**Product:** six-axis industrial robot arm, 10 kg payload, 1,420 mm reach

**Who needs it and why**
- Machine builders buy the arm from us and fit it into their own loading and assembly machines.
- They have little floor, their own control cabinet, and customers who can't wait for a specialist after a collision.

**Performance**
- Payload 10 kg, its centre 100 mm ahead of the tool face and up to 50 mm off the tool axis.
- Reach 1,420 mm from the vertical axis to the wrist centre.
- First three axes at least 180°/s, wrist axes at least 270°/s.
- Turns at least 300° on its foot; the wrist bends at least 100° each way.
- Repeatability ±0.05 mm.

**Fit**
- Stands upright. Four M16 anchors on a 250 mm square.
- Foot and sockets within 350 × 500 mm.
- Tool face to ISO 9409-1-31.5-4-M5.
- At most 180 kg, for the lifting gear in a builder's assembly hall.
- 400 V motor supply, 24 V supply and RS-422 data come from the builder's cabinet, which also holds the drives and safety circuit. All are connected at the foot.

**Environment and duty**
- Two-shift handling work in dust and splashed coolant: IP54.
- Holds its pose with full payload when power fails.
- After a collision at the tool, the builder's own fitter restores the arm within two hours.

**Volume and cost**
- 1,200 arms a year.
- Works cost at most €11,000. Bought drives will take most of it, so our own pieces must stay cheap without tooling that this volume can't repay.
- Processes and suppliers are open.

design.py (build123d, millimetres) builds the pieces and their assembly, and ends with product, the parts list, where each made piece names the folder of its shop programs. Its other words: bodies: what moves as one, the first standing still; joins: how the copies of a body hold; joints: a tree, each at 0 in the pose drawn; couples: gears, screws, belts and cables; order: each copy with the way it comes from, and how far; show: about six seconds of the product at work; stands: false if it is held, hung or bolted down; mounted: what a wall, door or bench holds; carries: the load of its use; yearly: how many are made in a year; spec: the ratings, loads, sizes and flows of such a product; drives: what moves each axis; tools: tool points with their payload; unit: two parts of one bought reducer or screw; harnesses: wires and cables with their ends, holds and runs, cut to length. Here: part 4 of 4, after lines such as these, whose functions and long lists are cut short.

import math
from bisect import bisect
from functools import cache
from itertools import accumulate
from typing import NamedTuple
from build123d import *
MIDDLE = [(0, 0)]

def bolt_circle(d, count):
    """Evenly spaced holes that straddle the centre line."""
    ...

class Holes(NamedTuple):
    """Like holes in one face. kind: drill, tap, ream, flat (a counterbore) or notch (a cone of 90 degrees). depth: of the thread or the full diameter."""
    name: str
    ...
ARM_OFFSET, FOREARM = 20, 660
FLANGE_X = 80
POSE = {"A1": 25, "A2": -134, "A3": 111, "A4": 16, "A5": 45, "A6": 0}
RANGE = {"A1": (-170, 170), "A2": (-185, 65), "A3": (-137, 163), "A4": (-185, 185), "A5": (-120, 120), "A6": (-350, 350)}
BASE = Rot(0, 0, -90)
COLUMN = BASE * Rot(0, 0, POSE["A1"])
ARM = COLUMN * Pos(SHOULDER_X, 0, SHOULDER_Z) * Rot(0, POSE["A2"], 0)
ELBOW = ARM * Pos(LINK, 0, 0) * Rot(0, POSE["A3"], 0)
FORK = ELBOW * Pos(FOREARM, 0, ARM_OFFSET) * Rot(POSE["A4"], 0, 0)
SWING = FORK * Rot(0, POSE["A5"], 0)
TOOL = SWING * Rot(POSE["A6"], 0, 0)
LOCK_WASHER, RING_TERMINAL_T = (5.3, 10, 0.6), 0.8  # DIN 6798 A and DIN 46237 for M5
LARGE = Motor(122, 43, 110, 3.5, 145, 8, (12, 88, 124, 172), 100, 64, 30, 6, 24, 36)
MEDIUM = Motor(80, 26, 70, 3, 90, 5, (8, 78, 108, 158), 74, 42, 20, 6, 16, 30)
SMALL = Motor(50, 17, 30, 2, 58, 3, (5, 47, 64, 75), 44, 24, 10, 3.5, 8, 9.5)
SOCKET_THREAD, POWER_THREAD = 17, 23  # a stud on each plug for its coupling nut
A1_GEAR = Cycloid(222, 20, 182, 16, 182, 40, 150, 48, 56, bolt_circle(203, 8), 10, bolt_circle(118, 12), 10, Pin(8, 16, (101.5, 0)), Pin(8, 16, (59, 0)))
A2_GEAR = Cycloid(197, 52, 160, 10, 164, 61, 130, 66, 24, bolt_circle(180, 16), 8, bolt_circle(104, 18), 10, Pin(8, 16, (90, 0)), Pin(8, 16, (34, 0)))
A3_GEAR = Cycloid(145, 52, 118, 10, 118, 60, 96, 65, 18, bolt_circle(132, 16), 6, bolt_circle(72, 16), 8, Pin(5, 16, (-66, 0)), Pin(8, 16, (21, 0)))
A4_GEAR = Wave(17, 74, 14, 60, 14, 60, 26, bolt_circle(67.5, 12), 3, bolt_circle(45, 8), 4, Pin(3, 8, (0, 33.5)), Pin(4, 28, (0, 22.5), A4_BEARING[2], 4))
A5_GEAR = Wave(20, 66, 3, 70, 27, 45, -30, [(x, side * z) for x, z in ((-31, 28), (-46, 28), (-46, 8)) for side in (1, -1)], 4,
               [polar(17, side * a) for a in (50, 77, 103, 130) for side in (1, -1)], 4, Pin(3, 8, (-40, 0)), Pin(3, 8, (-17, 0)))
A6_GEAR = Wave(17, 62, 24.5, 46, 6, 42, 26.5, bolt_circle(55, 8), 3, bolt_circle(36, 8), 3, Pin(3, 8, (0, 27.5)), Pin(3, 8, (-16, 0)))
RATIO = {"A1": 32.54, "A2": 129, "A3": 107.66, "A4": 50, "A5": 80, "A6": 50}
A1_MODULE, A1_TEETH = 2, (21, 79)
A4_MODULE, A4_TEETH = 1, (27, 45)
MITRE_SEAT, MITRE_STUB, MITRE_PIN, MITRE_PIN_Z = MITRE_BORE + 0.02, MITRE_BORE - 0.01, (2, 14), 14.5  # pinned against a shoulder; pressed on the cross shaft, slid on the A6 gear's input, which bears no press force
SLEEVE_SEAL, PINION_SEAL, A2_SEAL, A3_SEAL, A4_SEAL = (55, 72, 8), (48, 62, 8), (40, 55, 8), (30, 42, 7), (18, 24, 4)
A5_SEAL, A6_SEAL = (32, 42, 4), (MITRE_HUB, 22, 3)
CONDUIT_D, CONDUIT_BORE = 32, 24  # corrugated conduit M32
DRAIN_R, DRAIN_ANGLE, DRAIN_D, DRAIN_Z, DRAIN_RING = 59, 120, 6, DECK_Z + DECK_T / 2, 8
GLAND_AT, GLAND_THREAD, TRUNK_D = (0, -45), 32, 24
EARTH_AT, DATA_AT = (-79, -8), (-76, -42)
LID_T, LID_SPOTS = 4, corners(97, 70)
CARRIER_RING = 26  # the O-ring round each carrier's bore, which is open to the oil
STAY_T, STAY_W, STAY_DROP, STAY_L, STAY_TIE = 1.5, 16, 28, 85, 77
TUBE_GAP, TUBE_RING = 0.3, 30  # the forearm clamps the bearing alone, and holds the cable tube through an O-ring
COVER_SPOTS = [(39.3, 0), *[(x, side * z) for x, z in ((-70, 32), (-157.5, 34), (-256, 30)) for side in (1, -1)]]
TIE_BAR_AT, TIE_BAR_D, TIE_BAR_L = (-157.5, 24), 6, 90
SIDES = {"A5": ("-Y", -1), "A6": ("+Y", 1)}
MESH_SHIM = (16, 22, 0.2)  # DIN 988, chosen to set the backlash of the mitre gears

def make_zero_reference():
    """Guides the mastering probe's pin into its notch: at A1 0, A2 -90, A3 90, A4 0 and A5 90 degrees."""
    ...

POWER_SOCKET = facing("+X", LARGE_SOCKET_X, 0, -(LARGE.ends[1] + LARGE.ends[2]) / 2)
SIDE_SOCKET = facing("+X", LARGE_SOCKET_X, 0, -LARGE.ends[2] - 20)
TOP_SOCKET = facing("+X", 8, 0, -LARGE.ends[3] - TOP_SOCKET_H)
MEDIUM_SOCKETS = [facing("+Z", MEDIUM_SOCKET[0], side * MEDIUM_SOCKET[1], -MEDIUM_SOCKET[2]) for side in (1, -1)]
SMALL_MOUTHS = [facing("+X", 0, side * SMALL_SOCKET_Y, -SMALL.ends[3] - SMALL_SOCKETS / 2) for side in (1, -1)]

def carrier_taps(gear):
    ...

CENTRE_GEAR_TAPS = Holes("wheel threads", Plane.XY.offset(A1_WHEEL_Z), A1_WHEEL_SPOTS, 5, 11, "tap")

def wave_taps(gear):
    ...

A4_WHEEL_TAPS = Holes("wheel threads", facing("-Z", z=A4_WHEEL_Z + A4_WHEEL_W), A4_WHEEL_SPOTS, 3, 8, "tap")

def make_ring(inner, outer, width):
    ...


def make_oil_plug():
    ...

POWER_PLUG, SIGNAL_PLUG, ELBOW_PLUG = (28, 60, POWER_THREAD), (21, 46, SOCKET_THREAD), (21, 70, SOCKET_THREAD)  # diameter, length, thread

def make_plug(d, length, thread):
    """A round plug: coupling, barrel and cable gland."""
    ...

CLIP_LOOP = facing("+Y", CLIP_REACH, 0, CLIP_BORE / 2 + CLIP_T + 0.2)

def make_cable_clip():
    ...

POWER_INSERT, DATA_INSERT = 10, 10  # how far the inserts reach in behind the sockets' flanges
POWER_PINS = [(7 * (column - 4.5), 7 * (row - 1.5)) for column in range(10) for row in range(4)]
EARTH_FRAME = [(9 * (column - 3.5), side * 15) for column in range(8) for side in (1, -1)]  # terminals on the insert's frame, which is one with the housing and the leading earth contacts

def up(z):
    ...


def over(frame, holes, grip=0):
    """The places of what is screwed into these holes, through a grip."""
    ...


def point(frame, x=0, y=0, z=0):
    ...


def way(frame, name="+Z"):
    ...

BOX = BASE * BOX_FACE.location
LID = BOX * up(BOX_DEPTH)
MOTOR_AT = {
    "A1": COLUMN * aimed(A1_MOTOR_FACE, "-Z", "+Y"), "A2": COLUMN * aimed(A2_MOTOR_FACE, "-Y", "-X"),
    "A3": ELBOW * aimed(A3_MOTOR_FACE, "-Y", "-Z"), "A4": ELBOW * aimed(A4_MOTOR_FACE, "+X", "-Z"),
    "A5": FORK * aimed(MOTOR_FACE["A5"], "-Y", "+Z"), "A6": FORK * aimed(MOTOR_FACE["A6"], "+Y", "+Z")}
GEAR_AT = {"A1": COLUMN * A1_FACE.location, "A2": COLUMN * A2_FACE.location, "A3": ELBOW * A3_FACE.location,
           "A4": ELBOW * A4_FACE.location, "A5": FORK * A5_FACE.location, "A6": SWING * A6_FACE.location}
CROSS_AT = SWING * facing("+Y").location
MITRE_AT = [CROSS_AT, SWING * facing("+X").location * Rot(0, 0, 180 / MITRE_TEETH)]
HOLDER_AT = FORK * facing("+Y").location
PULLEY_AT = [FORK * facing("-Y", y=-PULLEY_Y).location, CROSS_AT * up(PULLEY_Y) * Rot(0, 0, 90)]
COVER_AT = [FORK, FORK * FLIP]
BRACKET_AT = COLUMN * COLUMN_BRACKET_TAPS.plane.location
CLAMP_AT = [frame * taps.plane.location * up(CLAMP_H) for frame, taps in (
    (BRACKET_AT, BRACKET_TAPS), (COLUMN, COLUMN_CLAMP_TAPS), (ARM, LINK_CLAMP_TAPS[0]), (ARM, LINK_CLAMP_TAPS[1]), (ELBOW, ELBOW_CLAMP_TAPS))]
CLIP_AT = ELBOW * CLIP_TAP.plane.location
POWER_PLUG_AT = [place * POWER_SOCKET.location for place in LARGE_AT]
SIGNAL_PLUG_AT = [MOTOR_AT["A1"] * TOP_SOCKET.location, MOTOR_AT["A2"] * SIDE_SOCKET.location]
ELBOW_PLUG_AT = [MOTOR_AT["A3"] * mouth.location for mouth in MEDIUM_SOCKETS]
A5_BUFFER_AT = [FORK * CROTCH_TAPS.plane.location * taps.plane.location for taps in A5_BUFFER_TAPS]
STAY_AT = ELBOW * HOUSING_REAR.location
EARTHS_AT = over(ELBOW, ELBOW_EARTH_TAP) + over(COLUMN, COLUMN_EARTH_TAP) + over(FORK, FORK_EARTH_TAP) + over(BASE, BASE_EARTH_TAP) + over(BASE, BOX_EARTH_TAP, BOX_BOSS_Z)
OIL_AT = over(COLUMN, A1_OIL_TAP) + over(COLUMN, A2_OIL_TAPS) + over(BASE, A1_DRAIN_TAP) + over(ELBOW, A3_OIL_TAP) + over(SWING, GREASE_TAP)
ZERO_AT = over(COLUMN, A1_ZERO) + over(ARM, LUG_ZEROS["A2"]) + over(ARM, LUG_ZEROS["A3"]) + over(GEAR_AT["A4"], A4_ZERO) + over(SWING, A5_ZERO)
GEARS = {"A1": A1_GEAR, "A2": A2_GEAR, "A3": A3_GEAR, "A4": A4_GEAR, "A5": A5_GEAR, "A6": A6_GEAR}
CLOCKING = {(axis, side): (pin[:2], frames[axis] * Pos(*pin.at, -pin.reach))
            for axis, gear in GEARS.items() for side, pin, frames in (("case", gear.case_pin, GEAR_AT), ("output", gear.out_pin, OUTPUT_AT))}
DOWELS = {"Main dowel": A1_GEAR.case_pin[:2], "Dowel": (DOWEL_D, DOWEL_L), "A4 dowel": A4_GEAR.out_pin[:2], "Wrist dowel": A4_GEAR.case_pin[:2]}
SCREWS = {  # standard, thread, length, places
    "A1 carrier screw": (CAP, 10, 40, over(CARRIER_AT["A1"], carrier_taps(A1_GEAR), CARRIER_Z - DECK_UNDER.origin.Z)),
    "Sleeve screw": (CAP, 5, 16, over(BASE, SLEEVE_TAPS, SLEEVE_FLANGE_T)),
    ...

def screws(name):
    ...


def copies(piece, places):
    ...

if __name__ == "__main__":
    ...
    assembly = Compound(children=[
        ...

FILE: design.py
        CLIP_AT * make_cable_clip(),  # Cable clip-1
        *copies(make_plug(*POWER_PLUG), POWER_PLUG_AT),  # Power plug
        *copies(make_plug(*SIGNAL_PLUG), SIGNAL_PLUG_AT),  # Signal plug
        *copies(make_plug(*ELBOW_PLUG), ELBOW_PLUG_AT),  # Elbow plug
        *copies(make_ring(*LOCK_WASHER), EARTHS_AT),  # Earth lock washer
        *copies(make_oil_plug(), OIL_AT),  # Oil plug
        *copies(make_zero_reference(), ZERO_AT),  # Zero reference

        *screws("A1 carrier screw"),  # A1 carrier screw
        *screws("Sleeve screw"),  # Sleeve screw
        *screws("Bottom cover screw"),  # Bottom cover screw
        *screws("Box screw"),  # Box screw
        *screws("Board screw"),  # Board screw
        *screws("Earth screw"),  # Earth screw
        *screws("Box earth screw"),  # Box earth screw
        *screws("Service cover screw"),  # Service cover screw
        *screws("Connector plate screw"),  # Connector plate screw
        *screws("Power socket screw"),  # Power socket screw
        *screws("Data socket screw"),  # Data socket screw
        *screws("A1 case screw"),  # A1 case screw
        *screws("A1 wheel screw"),  # A1 wheel screw
        *screws("Draw screw"),  # Draw screw
        *screws("A1 motor screw"),  # A1 motor screw
        *screws("A2 motor screw"),  # A2 motor screw
        *screws("A2 case screw"),  # A2 case screw
        *screws("A2 carrier screw"),  # A2 carrier screw
        *screws("A3 carrier screw"),  # A3 carrier screw
        *screws("A3 case screw"),  # A3 case screw
        *screws("A3 motor screw"),  # A3 motor screw
        *screws("Gear housing screw"),  # Gear housing screw
        *screws("A4 motor screw"),  # A4 motor screw
        *screws("A4 case screw"),  # A4 case screw
        *screws("A4 output screw"),  # A4 output screw
        *screws("A4 bearing screw"),  # A4 bearing screw
        *screws("A4 wheel screw"),  # A4 wheel screw
        *screws("Stay screw"),  # Stay screw
        *screws("Hood screw"),  # Hood screw
        *screws("End plate screw"),  # End plate screw
        *screws("A5 case screw"),  # A5 case screw
        *screws("Holder screw"),  # Holder screw
        *screws("A5 output screw"),  # A5 output screw
        *screws("Trunnion screw"),  # Trunnion screw
        *screws("A6 case screw"),  # A6 case screw
        *screws("Flange screw"),  # Flange screw
        *screws("Wrist motor screw"),  # Wrist motor screw
        *screws("Motor plate screw"),  # Motor plate screw
        *screws("Shaft end screw"),  # Shaft end screw
        *screws("Cover screw"),  # Cover screw
        *screws("Bracket screw"),  # Bracket screw
        *screws("Clip screw"),  # Clip screw
        *screws("Clamp screw"),  # Clamp screw
    ])

# ---------------------------------------------------------------- wiring
# Rails, all from the cabinet, whose two-channel stop circuit cuts the amplifiers and the brake supply:
#   six amplifier outputs, 3 x 400 V, at the power socket: A1, A2 4.5 A (14 peak); A3 2.4 A (7); A4 to A6 0.6 A (1.8)
#   six brake outputs, 24 V, at the power socket: A1, A2 0.8 A; A3 0.5 A; A4 to A6 0.25 A; without them the brakes close
#   24 V, 0.5 A at the data socket for the resolver board, which makes 5 V and 3.3 V and answers over RS-422
# Each motor and its brake: one screened lead from the power socket. Each resolver and thermistor: one screened cable to J1..J6 of the board.
# Motor screens and all earth wires start on the power socket's earth frame, whose contacts close first; resolver screens reach the box through the board's screws.
# Box with base, column, elbow and forearm have earth wires of their own; plates and hood are plated steel on steel screws; the link arm carries only the conduit.
# The wrist's three motors have a harness of their own, which plugs in under the hood: it twists over the 350 mm between stay and tie bar.
# For A1 the trunk lies in a loop round the axis, on the base's bottom cover.

MOTOR_LEADS = {1: (0.75, 8, 4.5, 0.8), 2: (0.75, 8, 4.5, 0.8), 3: (0.34, 6, 2.4, 0.5), **dict.fromkeys((4, 5, 6), (0.14, 4.2, 0.6, 0.25))}  # mm2, diameter, amps of motor and brake
RESOLVER_D = WRIST_LEAD_D = 3.2
TIE_AT = FORK * Pos(TIE_BAR_AT[0], 0, TIE_BAR_AT[1] + 8)
STAY_TIE_AT = STAY_AT * Pos(0, 5 - STAY_DROP, STAY_TIE)
PAIRS = {"XM": ("Micro-Fit 2x11", 16), "XR": ("DF11 2x14", -17)}  # the wrist's plug pairs for motors and resolvers, and their y in the elbow
PAIR_X, PAIR_Z = 113, 22


def motor_cores(k):
    """Net, colour and amps of each core, in the order of the motor's pins."""
    amps, brake = MOTOR_LEADS[k][2:]
    return [(f"A{k}_U", "black", amps), (f"A{k}_V", "brown", amps), (f"A{k}_W", "grey", amps), ("PE", "screen", 0), ("PE", "green-yellow", 0), (f"A{k}_BRAKE+", "red", brake), (f"A{k}_BRAKE-", "blue", brake)]


def socket_pins(k):
    first = 5 * k - 4
    return [first, first + 1, first + 2, f"PE{2 * k - 1}", f"PE{2 * k}", first + 3, first + 4]


def resolver_nets(k):
    return [f"EXC{k}+", f"EXC{k}-", f"SIN{k}+", f"SIN{k}-", f"COS{k}+", f"COS{k}-", f"TEMP{k}", "GND", "SCREEN"]


def resolver_cores(k):
    return [(net, colour, 0.025 if "EXC" in net else 0.001) for net, colour in zip(resolver_nets(k), [*COLOURS, "screen"])]


def pins(count, k=0):
    """A plug's pins in turn; in the wrist's plug pairs those of A5 and A6 follow those of A4."""
    first = 1 + count * max(k - 4, 0)
    return range(first, first + count)


def wired(cores, starts, ends):
    return [[net, str(start), str(end), colour, amps] for (net, colour, amps), start, end in zip(cores, starts, ends)]


def resolver_cable(k, start, end, starts, ends):
    return {"kind": "8x0.08 screened twisted-pair robot cable", "d": RESOLVER_D, "from": start, "to": end, "cores": wired(resolver_cores(k), starts, ends)}


DATA_NETS = ["+24V_IN", "GND", "TX+", "TX-", "RX+", "RX-"]
MEMORY_NETS = ["+3V3", "GND", "SCL", "SDA"]
COLOURS = ["red", "blue", "white", "brown", "green", "yellow", "pink", "grey"]


def drawn_plug(on, plug, kind, place, size, keyed):
    return {"on": on, "drawn": plug, "by": kind, "at": point(place, z=size[1]), "out": way(place), "keyed": keyed}


def wrist_plug(axis, k):
    """On A5 and A6 the contacts are pushed into their housings on the bench, once they have passed the cable tube."""
    place = MOTOR_AT[axis] * SMALL_MOUTHS[k].location
    return {"on": f"Wrist resolver-{int(axis[1]) - 3}", "by": f"Micro-Fit 2x{4 + k}", "at": point(place), "out": way(place), "row": way(place, "+X"),
            "keyed": "by the length of its branch", **({"after": f"{axis} belt-1", "fitted_in_place": True} if axis in SIDES else {})}


def pair_half(name, out, other):
    kind, y = PAIRS[name]
    return {"on": "Elbow housing-1", "by": kind, "at": point(ELBOW, PAIR_X, y, PAIR_Z), "out": way(ELBOW, out), "row": way(ELBOW, "+Y"), "mates": f"{other}.{name}", "after": "Clamp saddle-5"}


def contacts(on, at, depth, spots, earths=()):
    place, names = LID * Pos(*at, LID_T - depth), [*map(str, pins(len(spots))), *(f"PE{k}" for k in pins(len(earths)))]
    return {"on": on, "by": "ferrule", "at": point(place), "out": way(place, "-Z"), "pins": {name: point(place, *spot) for name, spot in zip(names, [*spots, *earths])}}


def earth_ring(k, side):
    place = EARTHS_AT[k - 1] * up(LOCK_WASHER[2])
    return {"on": f"Earth lock washer-{k}", "by": "ring M5", "at": point(place), "out": way(place, side), "row": way(place)}


def led(frame, *points):
    return [point(frame, *p) for p in points]


def conduit(*via):
    return {"via": list(via), "cover": f"conduit {CONDUIT_BORE}"}


def sleeved(*via):
    """A second insulation, where single motor wires lie in the open."""
    return {"via": list(via), "cover": "sleeve"}


HARNESSES = [
    {"name": "Arm", "after": "Clamp saddle-5",
     "ends": {
         "power": contacts("Power socket-1", GLAND_AT, POWER_INSERT, POWER_PINS[4:34], EARTH_FRAME),
         **{f"J{k}": {"board": "Resolver board-1", "ref": f"J{k}", "keyed": "numbered by axis"} for k in range(1, 7)},
         **{f"M{k}": drawn_plug(f"Main brake-{k}", f"Power plug-{k}", "M23 8", POWER_PLUG_AT[k - 1], POWER_PLUG, "by the length of its branch") for k in (1, 2)},
         **{f"R{k}": drawn_plug(f"A{k} resolver-1", f"Signal plug-{k}", "M17 9", SIGNAL_PLUG_AT[k - 1], SIGNAL_PLUG, "by the length of its branch") for k in (1, 2)},
         **{end: drawn_plug("Elbow resolver-1", f"Elbow plug-{k}", "M17 9", ELBOW_PLUG_AT[k - 1], ELBOW_PLUG, "coded inserts") for k, end in enumerate(("M3", "R3"), 1)},
         **{name: pair_half(name, "+Z", "Wrist") for name in PAIRS},
         "box earth": earth_ring(5, "+X"), "elbow earth": earth_ring(1, "+Y"), "column earth": earth_ring(2, "+X")},
     "holds": {
         "gland": {"by": "Cable gland-1", "at": point(BOX, *GLAND_AT, -14), "along": way(BOX), "after": "@connector plate"},
         **{f"clamp {k}": {"by": f"Clamp cap-{k}", "at": point(place), "along": way(place, "+X"), "after": f"Clamp cap-{k}"} for k, place in enumerate(CLAMP_AT, 1)},
         "clip": {"by": "Cable clip-1", "at": point(CLIP_AT * CLIP_LOOP.location), "along": way(CLIP_AT, "+Y"), "after": "Cable clip-1"}},
     "runs": [
         ["power", 64, "gland"],
         ["box earth", 115, *led(BOX, (-50, -8, 18), (-22, -12, 14), (-14, -32, 20)), "power"],
         *[[f"J{k}", length, *led(BOX, (21 * (k - 3.5), 36, 44), (11 * (k - 3.5), 0, 48), (3 * (k - 3.5), -28, 36)), "gland"] for k, length in enumerate((175, 165, 160, 160, 165, 175), 1)],
         sleeved("gland", 840, *led(BASE, (-95, -25, 58), (-50, -90, 45), (30, -105, 35), (100, -45, 32), (95, 50, 36), (25, 100, 48), (-45, 70, 75), (-35, 15, 130), (0, 0, 200), (0, 0, 290)), *led(COLUMN, (-10, 4, 345), (-16, 40, 380)), "clamp 1"),
         ["clamp 1", 280, *led(COLUMN, (20, 120, 385), (-20, 175, 435), (-85, 175, 485)), "M1"],
         ["clamp 1", 290, *led(COLUMN, (18, 100, 400), (-30, 112, 470), (-88, 98, 545)), "R1"],
         ["clamp 1", 220, *led(COLUMN, (18, 120, 375), (-30, 145, 400), (-30, 135, 447)), "M2"],
         ["clamp 1", 185, *led(COLUMN, (22, 125, 378), (-8, 160, 415), (6, 169, 447)), "R2"],
         ["clamp 1", 165, *led(COLUMN, (25, 118, 355), (52, 140, 330), (44, 128, 302)), "column earth"],
         conduit("clamp 1", 262, *led(COLUMN, (65, 116, 358), (135, 108, 332), (170, 62, 316)), "clamp 2"),
         conduit("clamp 2", 480, *led(COLUMN, (165, -70, 310), (140, -150, 326), (110, -195, 365), (95, -218, 430), (72, -218, 510)), "clamp 3"),
         conduit("clamp 3", 322, *led(ARM, (325, -211, 0)), "clamp 4"),
         conduit("clamp 4", 612, *led(ARM, (555, -195, -5), (620, -230, -45)), *led(ELBOW, (100, -270, 50), (175, -275, 40), (235, -240, 10), (245, -165, -15), (205, -100, 0)), "clamp 5"),
         ["clamp 5", 124, *led(ELBOW, (141, -78, 56), (124, -66, 44), (132, -56, 22)), "elbow earth"],
         ["clamp 5", 135, *led(ELBOW, (138, -76, 52), (121, -58, 22)), "clip"],
         *[["clip", length, *led(ELBOW, (112, -30, -58), (80, 5, -72), (40 + x, 35, -72), (x + 4, 62, -62)), end] for end, x, length in (("M3", 13, 207), ("R3", -13, 232))],
         *[["clamp 5", length, *led(ELBOW, (137, -64, 46), (132, -38, 38), (122, PAIRS[end][1] - 12, 50)), end] for end, length in (("XM", 150), ("XR", 175))]],
     "wires": [
         *[["PE", f"power.PE{pin}", f"{link} earth.1", "2.5 mm2 green-yellow flex"] for pin, link in enumerate(("box", "elbow", "column"), 13)],
         ["PE", "power.PE16", "XM.22", "0.75 mm2 green-yellow PTFE"]],
     "cables": [
         *[{"kind": f"6x{area} screened robot cable 600 V", "d": d, "from": "power", "to": f"M{k}" if k < 4 else "XM", "cores": wired(motor_cores(k), socket_pins(k), pins(7, k))} for k, (area, d, _, _) in MOTOR_LEADS.items()],
         *[resolver_cable(k, f"J{k}", f"R{k}" if k < 4 else "XR", pins(9), pins(9, k)) for k in range(1, 7)]]},
    {"name": "Wrist", "after": "Tie bar-1",
     "ends": {**{name: pair_half(name, "-Z", "Arm") for name in PAIRS}, **{f"{end}{n}": wrist_plug(f"A{n}", k) for n in (4, 5, 6) for k, end in enumerate("MR")}, "forearm earth": earth_ring(3, "+X")},
     "holds": {"stay": {"tie": "Cable stay-1", "at": point(STAY_TIE_AT), "along": way(STAY_AT, "-Z")}, "tie": {"tie": "Tie bar-1", "at": point(TIE_AT), "along": way(TIE_AT, "+X")}},
     "runs": [
         *[[end, 58, *led(ELBOW, (PAIR_X + 10, y / 2, -6)), "stay"] for end, (_, y) in PAIRS.items()],
         *[[pair, length, *led(ELBOW, (PAIR_X + 20, PAIRS[pair][1], -5)), end] for pair, end, length in (("XM", "M4", 100), ("XR", "R4", 110))],
         sleeved("stay", 385, *led(ELBOW, (190, 0, 9), (225, 0, ARM_OFFSET), (310, 0, ARM_OFFSET)), *led(FORK, (-280, 0, 16), (-225, 0, 33)), "tie"),
         *[["tie", length, *led(FORK, (x + 8, 8, 35), (x + 8, 26, 34)), end] for end, x, length in (("M5", -129, 75), ("R5", -111, 110))],
         sleeved("tie", 225, *led(FORK, (-128, -10, 35), (-145, -28, 35), (-166, -30, 34)), "M6"),
         ["tie", 235, *led(FORK, (-128, -10, 35), (-145, -28, 35), (-184, -30, 34)), "R6"],
         ["tie", 180, *led(FORK, (-132, -9, 37), (-150, -20, 38), (-215, -24, 34), (-226, -36, 12)), "forearm earth"]],
     "wires": [
         ["PE", "XM.22", "forearm earth.1", "0.75 mm2 green-yellow PTFE"],
         *[[net, f"XM.{start}", f"M{k}.{end}", f"AWG24 {colour} PTFE 600 V", amps] for k in (4, 5, 6) for net, start, end, colour, amps in wired(motor_cores(k), pins(7, k), pins(7))[4:]]],
     "cables": [
         *[{"kind": "3x0.14 screened PTFE robot cable 600 V", "d": WRIST_LEAD_D, "from": "XM", "to": f"M{k}", "cores": wired(motor_cores(k), pins(7, k), pins(7))[:4]} for k in (4, 5, 6)],
         *[resolver_cable(k, "XR", f"R{k}", pins(9, k), pins(9)) for k in (4, 5, 6)]]},
    {"name": "Data", "after": "Clamp saddle-5",
     "ends": {"board": {"board": "Resolver board-1", "ref": "J7"}, "socket": contacts("Data socket-1", DATA_AT, DATA_INSERT, bolt_circle(10, 6))},
     "runs": [{"via": ["board", 110, *led(BOX, (-62, 8, 42), (-66, -16, 34), (-72, -32, 28)), "socket"], "cover": "twisted"}],
     "wires": [[net, f"board.{k}", f"socket.{k}", f"AWG24 {colour}", 0.5 if k < 3 else 0.05] for k, (net, colour) in enumerate(zip(DATA_NETS, COLOURS), 1)]},
    {"name": "Memory", "after": "@box",
     "ends": {"board": {"board": "Resolver board-1", "ref": "J8"}, "memory": {"board": "Memory board-1", "ref": "J1"}},
     "runs": [["board", 75, *led(BOX, (60, -10, 45)), "memory"]],
     "wires": [[net, f"board.{k}", f"memory.{k}", f"AWG26 {colour}", 0.01] for k, (net, colour) in enumerate(zip(MEMORY_NETS, COLOURS), 1)]},
]

# ---------------------------------------------------------------- product

FOAM = "foam"  # closed-cell NBR
ORANGE, BLACK, MOTOR_GREY = "#f57d0c paint", "#15161a paint", "#3a3c42 paint"
MOTOR_NAME = {
    LARGE: "AC servomotor 400 V 2 kW, 6.6 N m at 3000 rpm, 6000 rpm at most, with 24 V brake, resolver and winding thermistor",
    MEDIUM: "AC servomotor 400 V 1 kW, 3.2 N m at 3000 rpm, 6000 rpm at most, with 24 V brake, resolver and winding thermistor",
    SMALL: "AC servomotor 400 V 200 W, 0.4 N m at 4800 rpm, 6000 rpm at most, with 24 V brake, resolver and winding thermistor"}
GEAR_NAME = {
    "A1": "hollow cycloidal reducer size 50C, 32.54:1, 490 N m", "A2": "cycloidal reducer size 80, 129:1, 784 N m", "A3": "cycloidal reducer size 25, 107.66:1, 245 N m",
    "A4": "hollow strain wave reducer size 17, 50:1, 21 N m, without output bearing", "A5": "flat strain wave reducer size 20, 80:1, 24 N m, with crossed roller bearing and input shaft",
    "A6": "flat strain wave reducer size 17, 50:1, 11 N m, with crossed roller bearing and input shaft"}
A4_BEARING_NAME = "sealed crossed roller bearing 35x95x15 with mounting holes, C 17.5 kN, C0 22.3 kN"
MOTOR_PARTS = {
    "A1": ["Main stator-1", "Main brake-1", "A1 resolver-1", "Main rotor-1"], "A2": ["Main stator-2", "Main brake-2", "A2 resolver-1", "Main rotor-2"],
    "A3": ["Elbow stator-1", "Elbow brake-1", "Elbow resolver-1", "Elbow rotor-1"],
    **{f"A{k + 3}": [f"Wrist {part}-{k}" for part in ("stator", "brake", "resolver", "rotor")] for k in (1, 2, 3)}}
FIXED = {axis: parts[:3] for axis, parts in MOTOR_PARTS.items()}
ROTOR = {axis: parts[3] for axis, parts in MOTOR_PARTS.items()}
MAIN, WRIST = ("A1", "A2", "A3"), ("A4", "A5", "A6")
CASE = {**{a: [f"{a} reducer case-1", f"{a} main bearing-1", f"{a} main bearing-2"] for a in MAIN}, **{a: [f"{a} circular spline-1"] for a in WRIST}}
OUTPUT = {**{a: f"{a} carrier-1" for a in MAIN}, **{a: f"{a} flexspline-1" for a in WRIST}}
INPUT = {"A1": "A1 centre gear-1", "A2": "A2 input shaft-1", "A3": "A3 input shaft-1", **{a: f"{a} wave generator-1" for a in WRIST}}
RATINGS = {"A1": (490, 1225, 220), "A2": (680, 1800, 210), "A3": (245, 612, 270), "A4": (21, 44, 380), "A5": (24, 51, 310), "A6": (11, 23, 490)}  # N m rated and peak, degrees a second


def made(name, material, finish, **more):
    return {name: {"folder": name.lower().replace(" ", "_"), "material": material, "finish": finish, **more}}


def bought(name, what, finish, grams, material="steel", **more):
    return {name: {"bought": what, "finish": finish, "material": material, "grams": grams, **more}}


def threads(*groups):
    return [{"male": False, "d": holes.d, "pitch": holes.pitch, "from": point(place), "to": point(place, z=-holes.depth)} for holes in groups for place in over(Pos(), holes)]


def stud(d, pitch, length, start=0):
    return [{"male": True, "d": d, "pitch": pitch, "from": [0, 0, -start], "to": [0, 0, -length]}]


def couplings(*mouths, thread=SOCKET_THREAD):
    return threads(*(Holes("coupling", mouth, MIDDLE, thread, 8, "tap", 1) for mouth in mouths))


def some(name, first, last=None):
    return [f"{name}-{k}" for k in range(first, (last or first) + 1)]

def every(*names):
    return [copy for name in names for copy in some(name, 1, len(SCREWS[name][3]))]


def clamp(k):
    return [f"Clamp saddle-{k}", f"Clamp cap-{k}", *some("Clamp screw", 2 * k - 1, 2 * k)]


def put(names, frame=None, side="+Z", travel=60):
    return {"put": [names] if isinstance(names, str) else names, **({"from": way(frame, side), "travel": travel} if frame else {})}


def screw_in(name, first=1, last=None):
    _, _, length, places = SCREWS[name]
    return put(some(name, first, last or len(places)), places[first - 1], travel=length + 5)


def aside(name, steps, frame, side="+Z", travel=100):
    return [{"group": name, "steps": steps}, put("@" + name, frame, side, travel)]


def reducer(axis):
    return [*CASE[axis], OUTPUT[axis], INPUT[axis]]


def dowel(axis, side):
    size = CLOCKING[axis, side][0]
    name, alike = next(name for name in DOWELS if DOWELS[name] == size), [joint for joint in CLOCKING if CLOCKING[joint][0] == size]
    return f"{name}-{alike.index((axis, side)) + 1}"


def press_dowel(axis, side, comes_from):
    return put(dowel(axis, side), GEAR_AT[axis], comes_from)


def wave_reducer(axis):
    """Its output dowel is pressed into the piece that it drives, so that no press force passes through the gear."""
    return [put(reducer(axis)), press_dowel(axis, "case", "-Z")]


def sealed_reducer(axis):
    return [put(reducer(axis)), press_dowel(axis, "case", "+Z"), press_dowel(axis, "output", "-Z"), put(f"{axis} O-ring-1", GEAR_AT[axis], travel=80)]


def zero(k):
    return put(f"Zero reference-{k}", ZERO_AT[k - 1], travel=15)


def earthed(k):
    return [put(f"Earth lock washer-{k}", EARTHS_AT[k - 1], travel=20), screw_in("Earth screw", k, k) if k < 5 else screw_in("Box earth screw")]


def bearing(name, k=1):
    return [f"{name} inner ring-{k}", f"{name} outer ring-{k}"]


def belt_drive(axis, k):
    motor = MOTOR_AT[axis]
    return [
        *aside(f"{axis} motor", [put(MOTOR_PARTS[axis]), put(f"Motor plate-{k}", motor), screw_in("Wrist motor screw", 4 * k - 3, 4 * k), put(f"Motor pulley-{k}", motor)], motor, travel=120),
        screw_in("Motor plate screw", 4 * k - 3, 4 * k),
        put(f"Wrist pulley-{k}", motor), put(f"End washer-{k + 1}", motor), screw_in("Shaft end screw", k + 1, k + 1),
        put(f"{axis} belt-1", motor), put(f"Pulley cap-{k}", motor), screw_in("Shaft end screw", k + 3, k + 3)]


def hinge(name, on, moves, frame, axis="+Z"):
    limits = {"range": [end - POSE[name] for end in RANGE[name]]} if name in RANGE else {}
    return {"name": name, "type": "hinge", "on": on, "moves": moves, "at": point(frame), "axis": way(frame, axis), **limits}


def move(seconds, *angles):
    return {"move": {axis: angle - POSE[axis] for axis, angle in zip(POSE, angles)}, "seconds": seconds}


# The in-line wrist is built, wired and tried on a bench.
WRIST_STEPS = [
    put("Gear housing-1"), put("A4 shaft seal-1", ELBOW, "+X"),
    *aside("A4 reducer", [*wave_reducer("A4"), put("A4 wheel-1", ELBOW, "-X"), screw_in("A4 wheel screw")], ELBOW, "+X"), screw_in("A4 case screw"),
    *aside("A4 motor", [put(MOTOR_PARTS["A4"]), put("A4 pinion-1", ELBOW, "+X"), put("End washer-1", ELBOW, "+X"), screw_in("Shaft end screw", 1, 1)], ELBOW, "-X"),
    screw_in("A4 motor screw"), put("Cable stay-1", STAY_AT, travel=100), screw_in("Stay screw"), put("Cable tube-1", FORK, "+X", 90),
    *aside("neck ring", [put("Neck ring-1"), zero(4)], FORK, "+X"), put(bearing("A4 bearing"), FORK, "+X"), screw_in("A4 bearing screw"), put("Tube O-ring-1", FORK, "+X"),
    *aside("forearm", [put("Forearm-1"), press_dowel("A4", "output", "-Z")], FORK, "+X"), screw_in("A4 output screw"), put("Tie bar-1", FORK, "+Y", 110), *earthed(3),
    *aside("A5 stop", [put("End plate-1"), *[put(f"A5 buffer-{k}", place, travel=20) for k, place in enumerate(A5_BUFFER_AT, 1)]], FORK, "+X", 130), screw_in("End plate screw"),
    *aside("swing housing", [put("Swing housing-1"), press_dowel("A5", "output", "+Z"), zero(5), put("Oil plug-6", OIL_AT[5])], FORK, "+X"),
    *aside("A5 reducer", wave_reducer("A5"), FORK, "-Y"), screw_in("A5 case screw"), screw_in("A5 output screw"),
    *aside("trunnion", [
        put("Trunnion-1"), put("Mesh shim-1", CROSS_AT, "-Z"),
        *aside("cross shaft", [put("Cross shaft-1"), put(bearing("Shaft bearing", 1), CROSS_AT, "-Z"), put(bearing("Shaft bearing", 2), CROSS_AT), put("Key-1", CROSS_AT, "+Y")], CROSS_AT, "-Z"),
        put("Circlip-1", CROSS_AT, "-Z"), put("A6 shaft seal-1", CROSS_AT, "-Z"), put("Mitre gear-1", CROSS_AT, "-Z"), put("Mitre pin-1", MITRE_AT[0], "+Y")], CROSS_AT),
    screw_in("Trunnion screw"),
    *aside("bearing holder", [put("Bearing holder-1"), put(bearing("Support bearing"), HOLDER_AT, "-Z"), put("A5 shaft seal-1", HOLDER_AT, "-Z")], HOLDER_AT), screw_in("Holder screw"),
    *aside("A6 reducer", [*wave_reducer("A6"), put("Mitre gear-2", SWING, "-X"), put("Mitre pin-2", MITRE_AT[1], "+Y")], SWING, "+X"), screw_in("A6 case screw"),
    *aside("tool flange", [put("Tool flange-1"), press_dowel("A6", "output", "-Z")], TOOL, "+X"), screw_in("Flange screw"),
    *belt_drive("A5", 1), *belt_drive("A6", 2),
    *[step for k, place in enumerate(COVER_AT, 1) for step in (
        put(f"Cover gasket-{k}", place, "-Y"), put(f"Wrist cover-{k}", place, "-Y"), screw_in("Cover screw", len(COVER_SPOTS) * (k - 1) + 1, len(COVER_SPOTS) * k))],
]

product = {
    "name": "Six-axis industrial robot arm, 10 kg, 1420 mm",
    "yearly": 1200,
    "pieces": {
        **made("Base", "ductile iron", BLACK),
        **made("Bottom cover", "steel DC01", "zinc steel"),
        **made("Connector box", "aluminium A356", BLACK),
        **made("Connector plate", "mild steel S235", "zinc steel"),
        **made("Box gasket", FOAM, "black rubber"),
        **made("Service cover", "steel DC01", "zinc steel"),
        **made("Service gasket", "rubber NBR", "black rubber"),
        **made("Resolver board", "FR4", "green"),
        **made("Memory board", "FR4", "green"),
        **made("Cable sleeve", "steel C45", "blackened steel"),
        **made("Sleeve liner", "acetal (POM)", "black plastic"),
        **made("Rotating column", "ductile iron", ORANGE),
        **made("A1 wheel", "case-hardening steel 16MnCr5", "steel"),
        **made("A1 pinion", "case-hardening steel 16MnCr5", "steel"),
        **made("Link arm", "aluminium A356", ORANGE),
        **made("A2 pressure ring", "steel C45", ORANGE),
        **made("A3 pressure ring", "steel C45", ORANGE),
        **made("Elbow housing", "aluminium A356", ORANGE),
        **made("Gear housing", "aluminium A356", ORANGE),
        **made("Neck ring", "aluminium 6061-T6", ORANGE),
        **made("Cable stay", "steel DC01", "zinc steel"),
        **made("Motor hood", "steel DC01", "zinc steel"),
        **made("Hood gasket", FOAM, "black rubber"),
        **made("A4 wheel", "alloy steel 42CrMo4", "steel"),
        **made("A4 pinion", "alloy steel 42CrMo4", "steel"),
        **made("Cable tube", "stainless steel 303", "stainless steel"),
        **made("Forearm", "aluminium A356", ORANGE),
        **made("End plate", "aluminium 6063-T6", "aluminium"),  # this, the gear housing, the trunnion, the wrist gears and the connector box lie in flange sealant, which isn't drawn
        **made("Cover gasket", FOAM, "black rubber"),
        **made("Wrist cover", "PC-ABS", "#f57d0c plastic"),
        **made("Motor plate", "steel DC01", "zinc steel"),
        **made("Motor pulley", "aluminium 7075-T6", "aluminium"),
        **made("Wrist pulley", "aluminium 7075-T6", "aluminium"),
        **made("Pulley cap", "aluminium 7075-T6", "aluminium"),
        **made("Swing housing", "aluminium A356", ORANGE),
        **made("Trunnion", "steel C45", "steel"),
        **made("Bearing holder", "aluminium 6061-T6", "aluminium"),
        **made("Cross shaft", "alloy steel 42CrMo4", "steel"),
        **made("Tool flange", "stainless steel 303", "stainless steel"),
        **made("Clamp bracket", "mild steel S235", "zinc steel"),
        **made("Clamp saddle", "PA6-GF30", "#26272b plastic"),
        **made("Clamp cap", "PA6-GF30", "#26272b plastic"),
        **made("Zero reference", "stainless steel 303", "stainless steel"),

        **bought("Main stator", MOTOR_NAME[LARGE], MOTOR_GREY, 4300),
        **bought("Main rotor", MOTOR_NAME[LARGE], "steel", 2100, threads=threads(Holes("centre thread", Plane.XY.offset(LARGE.shaft_end), MIDDLE, 8, 19, "tap"))),
        **bought("Main brake", MOTOR_NAME[LARGE], MOTOR_GREY, 1300, threads=couplings(POWER_SOCKET, thread=POWER_THREAD)),
        **bought("A1 resolver", MOTOR_NAME[LARGE], MOTOR_GREY, 550, "aluminium", threads=couplings(TOP_SOCKET)),
        **bought("A2 resolver", MOTOR_NAME[LARGE], MOTOR_GREY, 500, "aluminium", threads=couplings(SIDE_SOCKET)),
        **bought("Elbow stator", MOTOR_NAME[MEDIUM], MOTOR_GREY, 2000),
        **bought("Elbow rotor", MOTOR_NAME[MEDIUM], "steel", 900),
        **bought("Elbow brake", MOTOR_NAME[MEDIUM], MOTOR_GREY, 700),
        **bought("Elbow resolver", MOTOR_NAME[MEDIUM], MOTOR_GREY, 400, "aluminium", threads=couplings(*MEDIUM_SOCKETS)),
        **bought("Wrist stator", MOTOR_NAME[SMALL], MOTOR_GREY, 430),
        **bought("Wrist rotor", MOTOR_NAME[SMALL], "steel", 170, threads=threads(Holes("centre thread", Plane.XY.offset(SMALL.shaft_end), MIDDLE, 3, 9, "tap"))),
        **bought("Wrist brake", MOTOR_NAME[SMALL], MOTOR_GREY, 180),
        **bought("Wrist resolver", MOTOR_NAME[SMALL], MOTOR_GREY, 60, "aluminium"),

        **bought("A1 reducer case", GEAR_NAME["A1"], "steel", 4900),
        **bought("A1 carrier", GEAR_NAME["A1"], "steel", 6800, threads=threads(carrier_taps(A1_GEAR))),
        **bought("A1 main bearing", GEAR_NAME["A1"], "chrome", 450),
        **bought("A1 centre gear", GEAR_NAME["A1"], "blackened steel", 780, threads=threads(CENTRE_GEAR_TAPS)),
        **bought("A2 reducer case", GEAR_NAME["A2"], ORANGE, 7000),
        **bought("A2 carrier", GEAR_NAME["A2"], "steel", 5900, threads=threads(carrier_taps(A2_GEAR))),
        **bought("A2 main bearing", GEAR_NAME["A2"], "chrome", 390),
        **bought("A2 input shaft", GEAR_NAME["A2"], "blackened steel", 580),
        **bought("A3 reducer case", GEAR_NAME["A3"], ORANGE, 3600),
        **bought("A3 carrier", GEAR_NAME["A3"], "steel", 2800, threads=threads(carrier_taps(A3_GEAR))),
        **bought("A3 main bearing", GEAR_NAME["A3"], "chrome", 280),
        **bought("A3 input shaft", GEAR_NAME["A3"], "blackened steel", 340),
        **bought("A4 circular spline", GEAR_NAME["A4"], "steel", 330),
        **bought("A4 flexspline", GEAR_NAME["A4"], "steel", 320, threads=threads(wave_taps(A4_GEAR))),
        **bought("A4 wave generator", GEAR_NAME["A4"], "blackened steel", 140, threads=threads(A4_WHEEL_TAPS)),
        **bought("A5 circular spline", GEAR_NAME["A5"], "steel", 520),
        **bought("A5 flexspline", GEAR_NAME["A5"], "steel", 200, threads=threads(wave_taps(A5_GEAR))),
        **bought("A5 wave generator", GEAR_NAME["A5"], "blackened steel", 90, threads=threads(Holes("centre thread", Plane.XY.offset(SMALL.shaft_end), MIDDLE, 3, 9, "tap"))),
        **bought("A6 circular spline", GEAR_NAME["A6"], "aluminium", 340),
        **bought("A6 flexspline", GEAR_NAME["A6"], "blackened steel", 120, threads=threads(wave_taps(A6_GEAR))),
        **bought("A6 wave generator", GEAR_NAME["A6"], "blackened steel", 90),

        **bought("A4 bearing inner ring", A4_BEARING_NAME, "chrome", 280),
        **bought("A4 bearing outer ring", A4_BEARING_NAME, "chrome", 340),
        **{f"{kind} bearing {ring} ring": {"bought": f"sealed ball bearing {number}-2RS", "finish": "chrome", "material": "steel", "grams": grams}
           for kind, number, weights in (("Support", 6806, (10, 16)), ("Shaft", 608, (4, 8))) for ring, grams in zip(("inner", "outer"), weights)},
        **bought("Mitre gear", "stock mitre gear, module 1, 20 teeth, bore 6, hardened teeth, hub ground and cross-drilled", "blackened steel", 18),
        **bought("Mitre pin", "coiled spring pin ISO 8748 {}x{}".format(*MITRE_PIN), "blackened steel", 0.3),
        **bought("Mesh shim", "shim ring DIN 988 {}x{}x{}".format(*MESH_SHIM), "steel", 0.3),
        **bought("A5 belt", "toothed belt HTD 350-5M-9", "black rubber", 12, "rubber CR"),
        **bought("A6 belt", "toothed belt HTD 500-5M-9", "black rubber", 17, "rubber CR"),
        **{name: {"bought": "radial shaft seal {}x{}x{} FKM".format(*size), "finish": "black rubber", "material": "rubber FKM", "grams": grams} for name, size, grams in (
            ("Sleeve seal", SLEEVE_SEAL, 24), ("A1 shaft seal", PINION_SEAL, 18), ("A2 shaft seal", A2_SEAL, 16), ("A3 shaft seal", A3_SEAL, 9), ("A4 shaft seal", A4_SEAL, 2),
            ("A5 shaft seal", A5_SEAL, 4), ("A6 shaft seal", A6_SEAL, 1.5))},
        **{f"{axis} O-ring": {"bought": f"ORING {gear.pilot - 3.5}x2"} for axis, gear in zip(MAIN, (A1_GEAR, A2_GEAR, A3_GEAR))},
        "Sleeve O-ring": {"bought": "ORING 54.5x2"},
        "Drain O-ring": {"bought": f"ORING {DRAIN_RING}x2"},
        "Carrier O-ring": {"bought": f"ORING {CARRIER_RING}x2"},
        "Tube O-ring": {"bought": f"ORING {TUBE_RING}x2"},
        **{name: {"bought": "ISO2338 {}x{}".format(*size)} for name, size in DOWELS.items()},
        **bought("Tie bar", f"slotted pin ISO 8752 {TIE_BAR_D}x{TIE_BAR_L}", "blackened steel", 12),
        **bought("Circlip", "circlip DIN 472 22x1", "blackened steel", 1, "spring steel", flexible=True),
        **bought("Key", "parallel key DIN 6885 A 2x2x6", "steel", 0.2),
        **bought("End washer", "large washer 3.2x12x1", "zinc steel", 0.8),
        **bought("Earth lock washer", "serrated lock washer DIN 6798 A 5.3", "zinc steel", 0.3),
        **bought("Oil plug", "screw plug DIN 908 M10x1 with bonded seal", "zinc steel", 8, threads=stud(10, 1, 8)),
        **bought("A1 buffer", "polyurethane stop buffer 20x12 with M8 stud", "#efe9dc plastic", 10, "polyurethane", threads=stud(8, 1.25, 9)),
        **bought("A2 buffer", "polyurethane stop buffer 25x8 with M8 stud", "black plastic", 12, "polyurethane", threads=stud(8, 1.25, 9)),
        **bought("A3 buffer", "polyurethane stop buffer 16x8 with M8 stud", "#f08a2a plastic", 7, "polyurethane", threads=stud(8, 1.25, 9)),
        **bought("A5 buffer", "polyurethane stop buffer 16x8 with M8 stud", "#efe9dc plastic", 7, "polyurethane", threads=stud(8, 1.25, 9)),
        # Each socket and plug is one body, without its insulating insert
        **bought("Power socket", "heavy-duty bulkhead socket size 16 B, 40 crimp contacts 16 A 500 V, with leading earth contacts, earth and screen frame and flange gasket", "grey paint", 260, "aluminium"),
        **bought("Data socket", "M23 flange socket, 6 crimp contacts, with flange gasket", "nickel", 45, "brass"),
        **bought("Cable gland", "cable gland M32x1.5 with multi-hole seal", "nickel", 95, "brass", threads=stud(GLAND_THREAD, 1.5, 10)),
        **bought("Grommet", "split cable grommet 36/18", "black rubber", 10, "rubber EPDM"),  # drawn without the membrane that closes round the cables
        **bought("Cable clip", "P-clip 8.5 for M5, polyamide", "black plastic", 1, "PA6"),
        **bought("Power plug", "M23 power plug, 8 pins, 28 A 630 V, screened", "nickel", 120, "zinc", threads=stud(POWER_THREAD, 1, 7)),
        **bought("Signal plug", "M17 signal plug, 9 pins, screened", "#3a3c42 plastic", 45, "zinc", threads=stud(SOCKET_THREAD, 1, 7)),
        **bought("Elbow plug", "M17 plug, 9 pins, 14 A 630 V, screened, coded for power or signal", "nickel", 70, "zinc", threads=stud(SOCKET_THREAD, 1, 7)),
        # But for the plated earth screws, cap screws are class 12.9 and have a locking and sealing patch to DIN 267-27; the names leave that out
        **{name: {"bought": f"{standard} M{d}x{length}", **({"finish": "zinc steel"} if "earth" in name.lower() else {})} for name, (standard, d, length, _) in SCREWS.items()},
    },
    "bodies": {
        "base": ["Base-1", OUTPUT["A1"]],
        "column": ["Rotating column-1", *CASE["A1"], *CASE["A2"], *FIXED["A1"], *FIXED["A2"], "A1 O-ring-1", "A2 O-ring-1", "Sleeve seal-1", "A1 shaft seal-1", "A2 shaft seal-1",
                   *some("A1 buffer", 1, 2), *some("Power plug", 1, 2), *some("Signal plug", 1, 2), *some("Oil plug", 1, 3), "Zero reference-1", "Earth screw-2", "Earth lock washer-2", dowel("A1", "case"), dowel("A2", "case"),
                   "Clamp bracket-1", *some("Bracket screw", 1, 2), *clamp(1), *clamp(2), *every("A1 case screw", "A1 motor screw", "A2 motor screw", "A2 case screw")],
        "link arm": ["Link arm-1", OUTPUT["A2"], OUTPUT["A3"], "A2 pressure ring-1", "A3 pressure ring-1", dowel("A2", "output"), dowel("A3", "output"), *some("Zero reference", 2, 3),
                     *some("Carrier O-ring", 1, 2), *some("A2 buffer", 1, 2), *some("A3 buffer", 1, 2), *clamp(3), *clamp(4), *every("A2 carrier screw", "A3 carrier screw")],
        "elbow": ["Elbow housing-1", "Gear housing-1", "Motor hood-1", "Hood gasket-1", *CASE["A3"], *CASE["A4"], *FIXED["A3"], *FIXED["A4"], "A3 O-ring-1", "A3 shaft seal-1", "A4 shaft seal-1",
                  "Neck ring-1", "A4 bearing outer ring-1", "Cable stay-1", dowel("A4", "case"),
                  *some("Dowel", 1, 3), *some("Elbow plug", 1, 2), "Oil plug-5", "Zero reference-4", "Earth screw-1", "Earth lock washer-1", "Cable clip-1", "Clip screw-1", "Grommet-1", *clamp(5),
                  *every("A3 case screw", "A3 motor screw", "Gear housing screw", "A4 motor screw", "A4 case screw", "A4 bearing screw", "Stay screw", "Hood screw")],
        "forearm": ["Forearm-1", OUTPUT["A4"], "Cable tube-1", "Tube O-ring-1", "Tie bar-1", "End plate-1", "Bearing holder-1", "Support bearing outer ring-1", "A5 shaft seal-1", "A5 belt-1", "A6 belt-1",
                    "A4 bearing inner ring-1", dowel("A4", "output"), dowel("A5", "case"), *some("A5 buffer", 1, 2), "Earth screw-3", "Earth lock washer-3",
                    *CASE["A5"], *FIXED["A5"], *FIXED["A6"], *some("Cover gasket", 1, 2), *some("Wrist cover", 1, 2), *some("Motor plate", 1, 2),
                    *every("A4 output screw", "End plate screw", "A5 case screw", "Holder screw", "Wrist motor screw", "Motor plate screw", "Cover screw")],
        "swing": ["Swing housing-1", OUTPUT["A5"], *CASE["A6"], "Trunnion-1", "Support bearing inner ring-1", *some("Shaft bearing outer ring", 1, 2), "Circlip-1", "Mesh shim-1", "A6 shaft seal-1",
                  dowel("A5", "output"), dowel("A6", "case"), "Oil plug-6", "Zero reference-5", *every("A5 output screw", "Trunnion screw", "A6 case screw")],
        "flange": ["Tool flange-1", dowel("A6", "output"), OUTPUT["A6"], *every("Flange screw")],
        "A1 rotor": [ROTOR["A1"], "A1 pinion-1", "Draw screw-1"],
        "A1 input": [INPUT["A1"], "A1 wheel-1", *every("A1 wheel screw")],
        "A2 rotor": [ROTOR["A2"], INPUT["A2"]],
        "A3 rotor": [ROTOR["A3"], INPUT["A3"]],
        "A4 rotor": [ROTOR["A4"], "A4 pinion-1", "End washer-1", "Shaft end screw-1"],
        "A4 input": [INPUT["A4"], "A4 wheel-1", *every("A4 wheel screw")],
        "A5 rotor": [ROTOR["A5"], "Motor pulley-1", "Pulley cap-1", "Shaft end screw-4"],
        "A5 input": [INPUT["A5"], "Wrist pulley-1", "End washer-2", "Shaft end screw-2"],
        "A6 rotor": [ROTOR["A6"], "Motor pulley-2", "Pulley cap-2", "Shaft end screw-5"],
        "A6 cross shaft": ["Cross shaft-1", "Key-1", "Wrist pulley-2", "End washer-3", "Shaft end screw-3", "Mitre gear-1", "Mitre pin-1", *some("Shaft bearing inner ring", 1, 2)],
        "A6 input": [INPUT["A6"], "Mitre gear-2", "Mitre pin-2"],
    },
    # Lip seals (0.15 to 0.35 over), m6 dowels and spring pins bring their interference, and are drawn at their nominal sizes
    "joins": [[a, b, "press"] for a, b in (
        ("Sleeve seal-1", "Rotating column-1"), ("A1 shaft seal-1", "Rotating column-1"), ("A2 shaft seal-1", "Rotating column-1"), ("A3 shaft seal-1", "Elbow housing-1"),
        ("A4 shaft seal-1", "Gear housing-1"), ("Grommet-1", "Elbow housing-1"), ("Dowel-2", "Elbow housing-1"), ("Dowel-3", "Elbow housing-1"), ("Tie bar-1", "Forearm-1"),
        ("A5 shaft seal-1", "Bearing holder-1"), ("A6 shaft seal-1", "Trunnion-1"), ("Sleeve liner-1", "Cable sleeve-1"), ("Sleeve liner-2", "Cable sleeve-1"),
        ("Mitre gear-1", "Cross shaft-1"), ("Mitre pin-1", "Mitre gear-1"), ("Mitre pin-2", "Mitre gear-2"),
        *zip(some("Zero reference", 1, 5), ("Rotating column-1", "Link arm-1", "Link arm-1", "Neck ring-1", "Swing housing-1")),
        *((dowel(axis, "case"), CASE[axis][0]) for axis in GEARS), *((dowel(axis, "output"), OUTPUT[axis]) for axis in MAIN),
        *zip((dowel(axis, "output") for axis in WRIST), ("Forearm-1", "Swing housing-1", "Tool flange-1")),
        ("Support bearing inner ring-1", "Trunnion-1"), ("Shaft bearing inner ring-1", "Cross shaft-1"), ("Shaft bearing inner ring-2", "Cross shaft-1"))]
    # the foam gaskets are self-adhesive on one side
    + [[a, b, "glue"] for a, b in (
        ("Box gasket-1", "Connector box-1"), ("Hood gasket-1", "Elbow housing-1"), ("Cover gasket-1", "Forearm-1"), ("Cover gasket-2", "Forearm-1"))]
    + [["Circlip-1", "Trunnion-1", "snap"], *([liner, "Cable sleeve-1", "snap"] for liner in some("Sleeve liner", 1, 2))],
    "joints": [
        hinge("A1", "base", "column", GEAR_AT["A1"]),
        hinge("A2", "column", "link arm", ARM, "+Y"),
        hinge("A3", "link arm", "elbow", ELBOW, "+Y"),
        hinge("A4", "elbow", "forearm", GEAR_AT["A4"]),
        hinge("A5", "forearm", "swing", SWING, "+Y"),
        hinge("A6", "swing", "flange", GEAR_AT["A6"]),
        hinge("A1 input", "column", "A1 input", GEAR_AT["A1"]),
        hinge("A1 rotor", "column", "A1 rotor", MOTOR_AT["A1"], "-Z"),
        hinge("A2 rotor", "column", "A2 rotor", MOTOR_AT["A2"], "-Z"),
        hinge("A3 rotor", "elbow", "A3 rotor", MOTOR_AT["A3"], "-Z"),
        hinge("A4 input", "elbow", "A4 input", GEAR_AT["A4"]),
        hinge("A4 rotor", "elbow", "A4 rotor", MOTOR_AT["A4"]),
        hinge("A5 input", "forearm", "A5 input", GEAR_AT["A5"], "-Z"),
        hinge("A5 rotor", "forearm", "A5 rotor", MOTOR_AT["A5"], "-Z"),
        hinge("A6 input", "swing", "A6 input", GEAR_AT["A6"]),
        hinge("A6 cross shaft", "swing", "A6 cross shaft", PULLEY_AT[1]),
        hinge("A6 rotor", "forearm", "A6 rotor", MOTOR_AT["A6"]),
    ],
    "couples": [
        *[{"follows": joint, "drive": axis, "ratio": sign * RATIO[axis], "between": [INPUT[axis], OUTPUT[axis]], "unit": True} for axis, joint, sign in (
            ("A1", "A1 input", -1), ("A2", "A2 rotor", 1), ("A3", "A3 rotor", -1), ("A4", "A4 input", -1), ("A5", "A5 input", -1), ("A6", "A6 input", -1))],
        {"follows": "A1 rotor", "drive": "A1 input", "ratio": -A1_TEETH[1] / A1_TEETH[0], "between": ["A1 pinion-1", "A1 wheel-1"]},
        {"follows": "A4 rotor", "drive": "A4 input", "ratio": -A4_TEETH[1] / A4_TEETH[0], "between": ["A4 pinion-1", "A4 wheel-1"]},
        {"follows": "A5 rotor", "drive": "A5 input", "between": ["Motor pulley-1", "Wrist pulley-1"], "belt": "A5 belt-1"},
        {"follows": "A6 cross shaft", "drive": "A6 input", "ratio": -1, "between": ["Mitre gear-1", "Mitre gear-2"]},
        {"follows": "A6 rotor", "drive": "A6 cross shaft", "between": ["Motor pulley-2", "Wrist pulley-2"], "belt": "A6 belt-1"},  # the motor also follows A5, by the belt's ratio; a couple has one drive
    ],
    "drives": [{"joint": axis, "by": [FIXED[axis][0], ROTOR[axis]], "rated": rated, "peak": peak, "speed": speed, "brake": True, **({"with": "A5"} if axis == "A6" else {})}
               for axis, (rated, peak, speed) in RATINGS.items()],
    "tools": [{"on": "Tool flange-1", "at": point(TOOL, FLANGE_X), "payload_kg": 10}],
    "harnesses": HARNESSES,
    "order": [
        put("Base-1"), put("Drain O-ring-1", BASE),
        *aside("turntable", [
            put("Rotating column-1"), zero(1), put("Sleeve seal-1", COLUMN, "-Z", 110),
            *aside("A1 reducer", [*sealed_reducer("A1"), put("Sleeve O-ring-1", COLUMN, "-Z"), put("A1 wheel-1", COLUMN), screw_in("A1 wheel screw")], COLUMN, "-Z"),
            screw_in("A1 case screw")], COLUMN),
        screw_in("A1 carrier screw"), *aside("cable sleeve", [put("Cable sleeve-1"), put("Sleeve liner-1", COLUMN), put("Sleeve liner-2", COLUMN, "-Z")], COLUMN, "-Z", 350), screw_in("Sleeve screw"),
        put("A1 shaft seal-1", COLUMN),
        *aside("A1 motor", [put(MOTOR_PARTS["A1"]), put("A1 pinion-1", MOTOR_AT["A1"]), screw_in("Draw screw")], COLUMN, travel=200),
        screw_in("A1 motor screw"), put("A1 buffer-1", COLUMN, "+Y"), put("A1 buffer-2", COLUMN, "-Y"),
        *aside("A2 reducer", sealed_reducer("A2"), COLUMN, "-Y"), screw_in("A2 case screw"),
        put("A2 shaft seal-1", COLUMN, "+Y"), put(MOTOR_PARTS["A2"], COLUMN, "+Y"), screw_in("A2 motor screw"),
        *aside("link arm", [put("Link arm-1"), zero(2), zero(3), put(["A2 buffer-1", "A3 buffer-1"], ARM), put(["A2 buffer-2", "A3 buffer-2"], ARM, "-Z"),
                            put("Carrier O-ring-1", ARM, "+Y")], ARM, "-Y"),
        put("A2 pressure ring-1", ARM, "-Y"), screw_in("A2 carrier screw"), put("Carrier O-ring-2", ARM, "+Y"),
        *aside("elbow", [
            put("Elbow housing-1"), *aside("A3 reducer", sealed_reducer("A3"), ELBOW, "-Y", 130), screw_in("A3 case screw"),
            put("A3 shaft seal-1", ELBOW, "+Y"), put(MOTOR_PARTS["A3"], ELBOW, "+Y"), screw_in("A3 motor screw"), put(some("Dowel", 2, 3), ELBOW, "+X")], ELBOW, "+Y"),
        put("A3 pressure ring-1", ARM, "-Y"), screw_in("A3 carrier screw"),
        *aside("in-line wrist", WRIST_STEPS, ELBOW, "+X", 130), *[screw_in("Gear housing screw", k, k) for k in range(1, 5)],
        *aside("box", [put("Connector box-1"), put("Cable gland-1", BOX, "-Z"), put(["Resolver board-1", "Memory board-1"], BOX, travel=100), screw_in("Board screw")], BOX),
        screw_in("Box screw"), put("Clamp bracket-1", BRACKET_AT), screw_in("Bracket screw"),
        *[put(f"Oil plug-{k}", place, travel=30) for k, place in enumerate(OIL_AT[:5], 1)],
        *[put(f"Clamp saddle-{k}", place, travel=40) for k, place in enumerate(CLAMP_AT, 1)],
        *[step for k, place in enumerate(CLAMP_AT, 1) for step in (put(clamp(k)[1], place, travel=40), screw_in("Clamp screw", 2 * k - 1, 2 * k))],
        *[put(f"{name}-{k}", place, travel=20) for name, places in (("Power plug", POWER_PLUG_AT), ("Signal plug", SIGNAL_PLUG_AT), ("Elbow plug", ELBOW_PLUG_AT)) for k, place in enumerate(places, 1)],
        *[step for k in (1, 2, 4, 5) for step in earthed(k)], put("Grommet-1", ELBOW, "-Y", 14),
        put("Cable clip-1", CLIP_AT, travel=20), screw_in("Clip screw"),
        put("Bottom cover-1", BASE, "-Z"), screw_in("Bottom cover screw"), put("Box gasket-1", LID),
        *aside("connector plate", [put("Connector plate-1"), put(["Power socket-1", "Data socket-1"], LID), screw_in("Power socket screw"), screw_in("Data socket screw")], LID),
        screw_in("Connector plate screw"), put("Service gasket-1", LID), put("Service cover-1", LID), screw_in("Service cover screw"),
        put("Hood gasket-1", ELBOW), put("Motor hood-1", ELBOW), screw_in("Hood screw", 1, 2), screw_in("Hood screw", 3, 4),
    ],
    "show": [
        move(1.2, -80, -75, 95, 0, 70, 0), move(0.6, -80, -58, 100, 0, 48, 0), move(0.6, -80, -85, 95, 0, 80, 0),
        move(1.8, 95, -100, 110, 90, 45, 180), move(0.8, 95, -65, 70, 90, -30, 350), move(1.4, *POSE.values())],
    "carries": [{"on": ["Tool flange-1"], "newtons": 100}],
    "stands": False,
    "mounted": ["Base-1"],
    "spec": {"grams": 160000, "volts": 400, "ip": 54, "loads": [{"on": "Tool flange-1", "newtons": 100, "way": [0, 0, -1], "at": point(TOOL, FLANGE_X + 100)}],
             "mates": [["Tool flange-1", "PCD 31.5"], ["Base-1", "holes 250"]]},
}
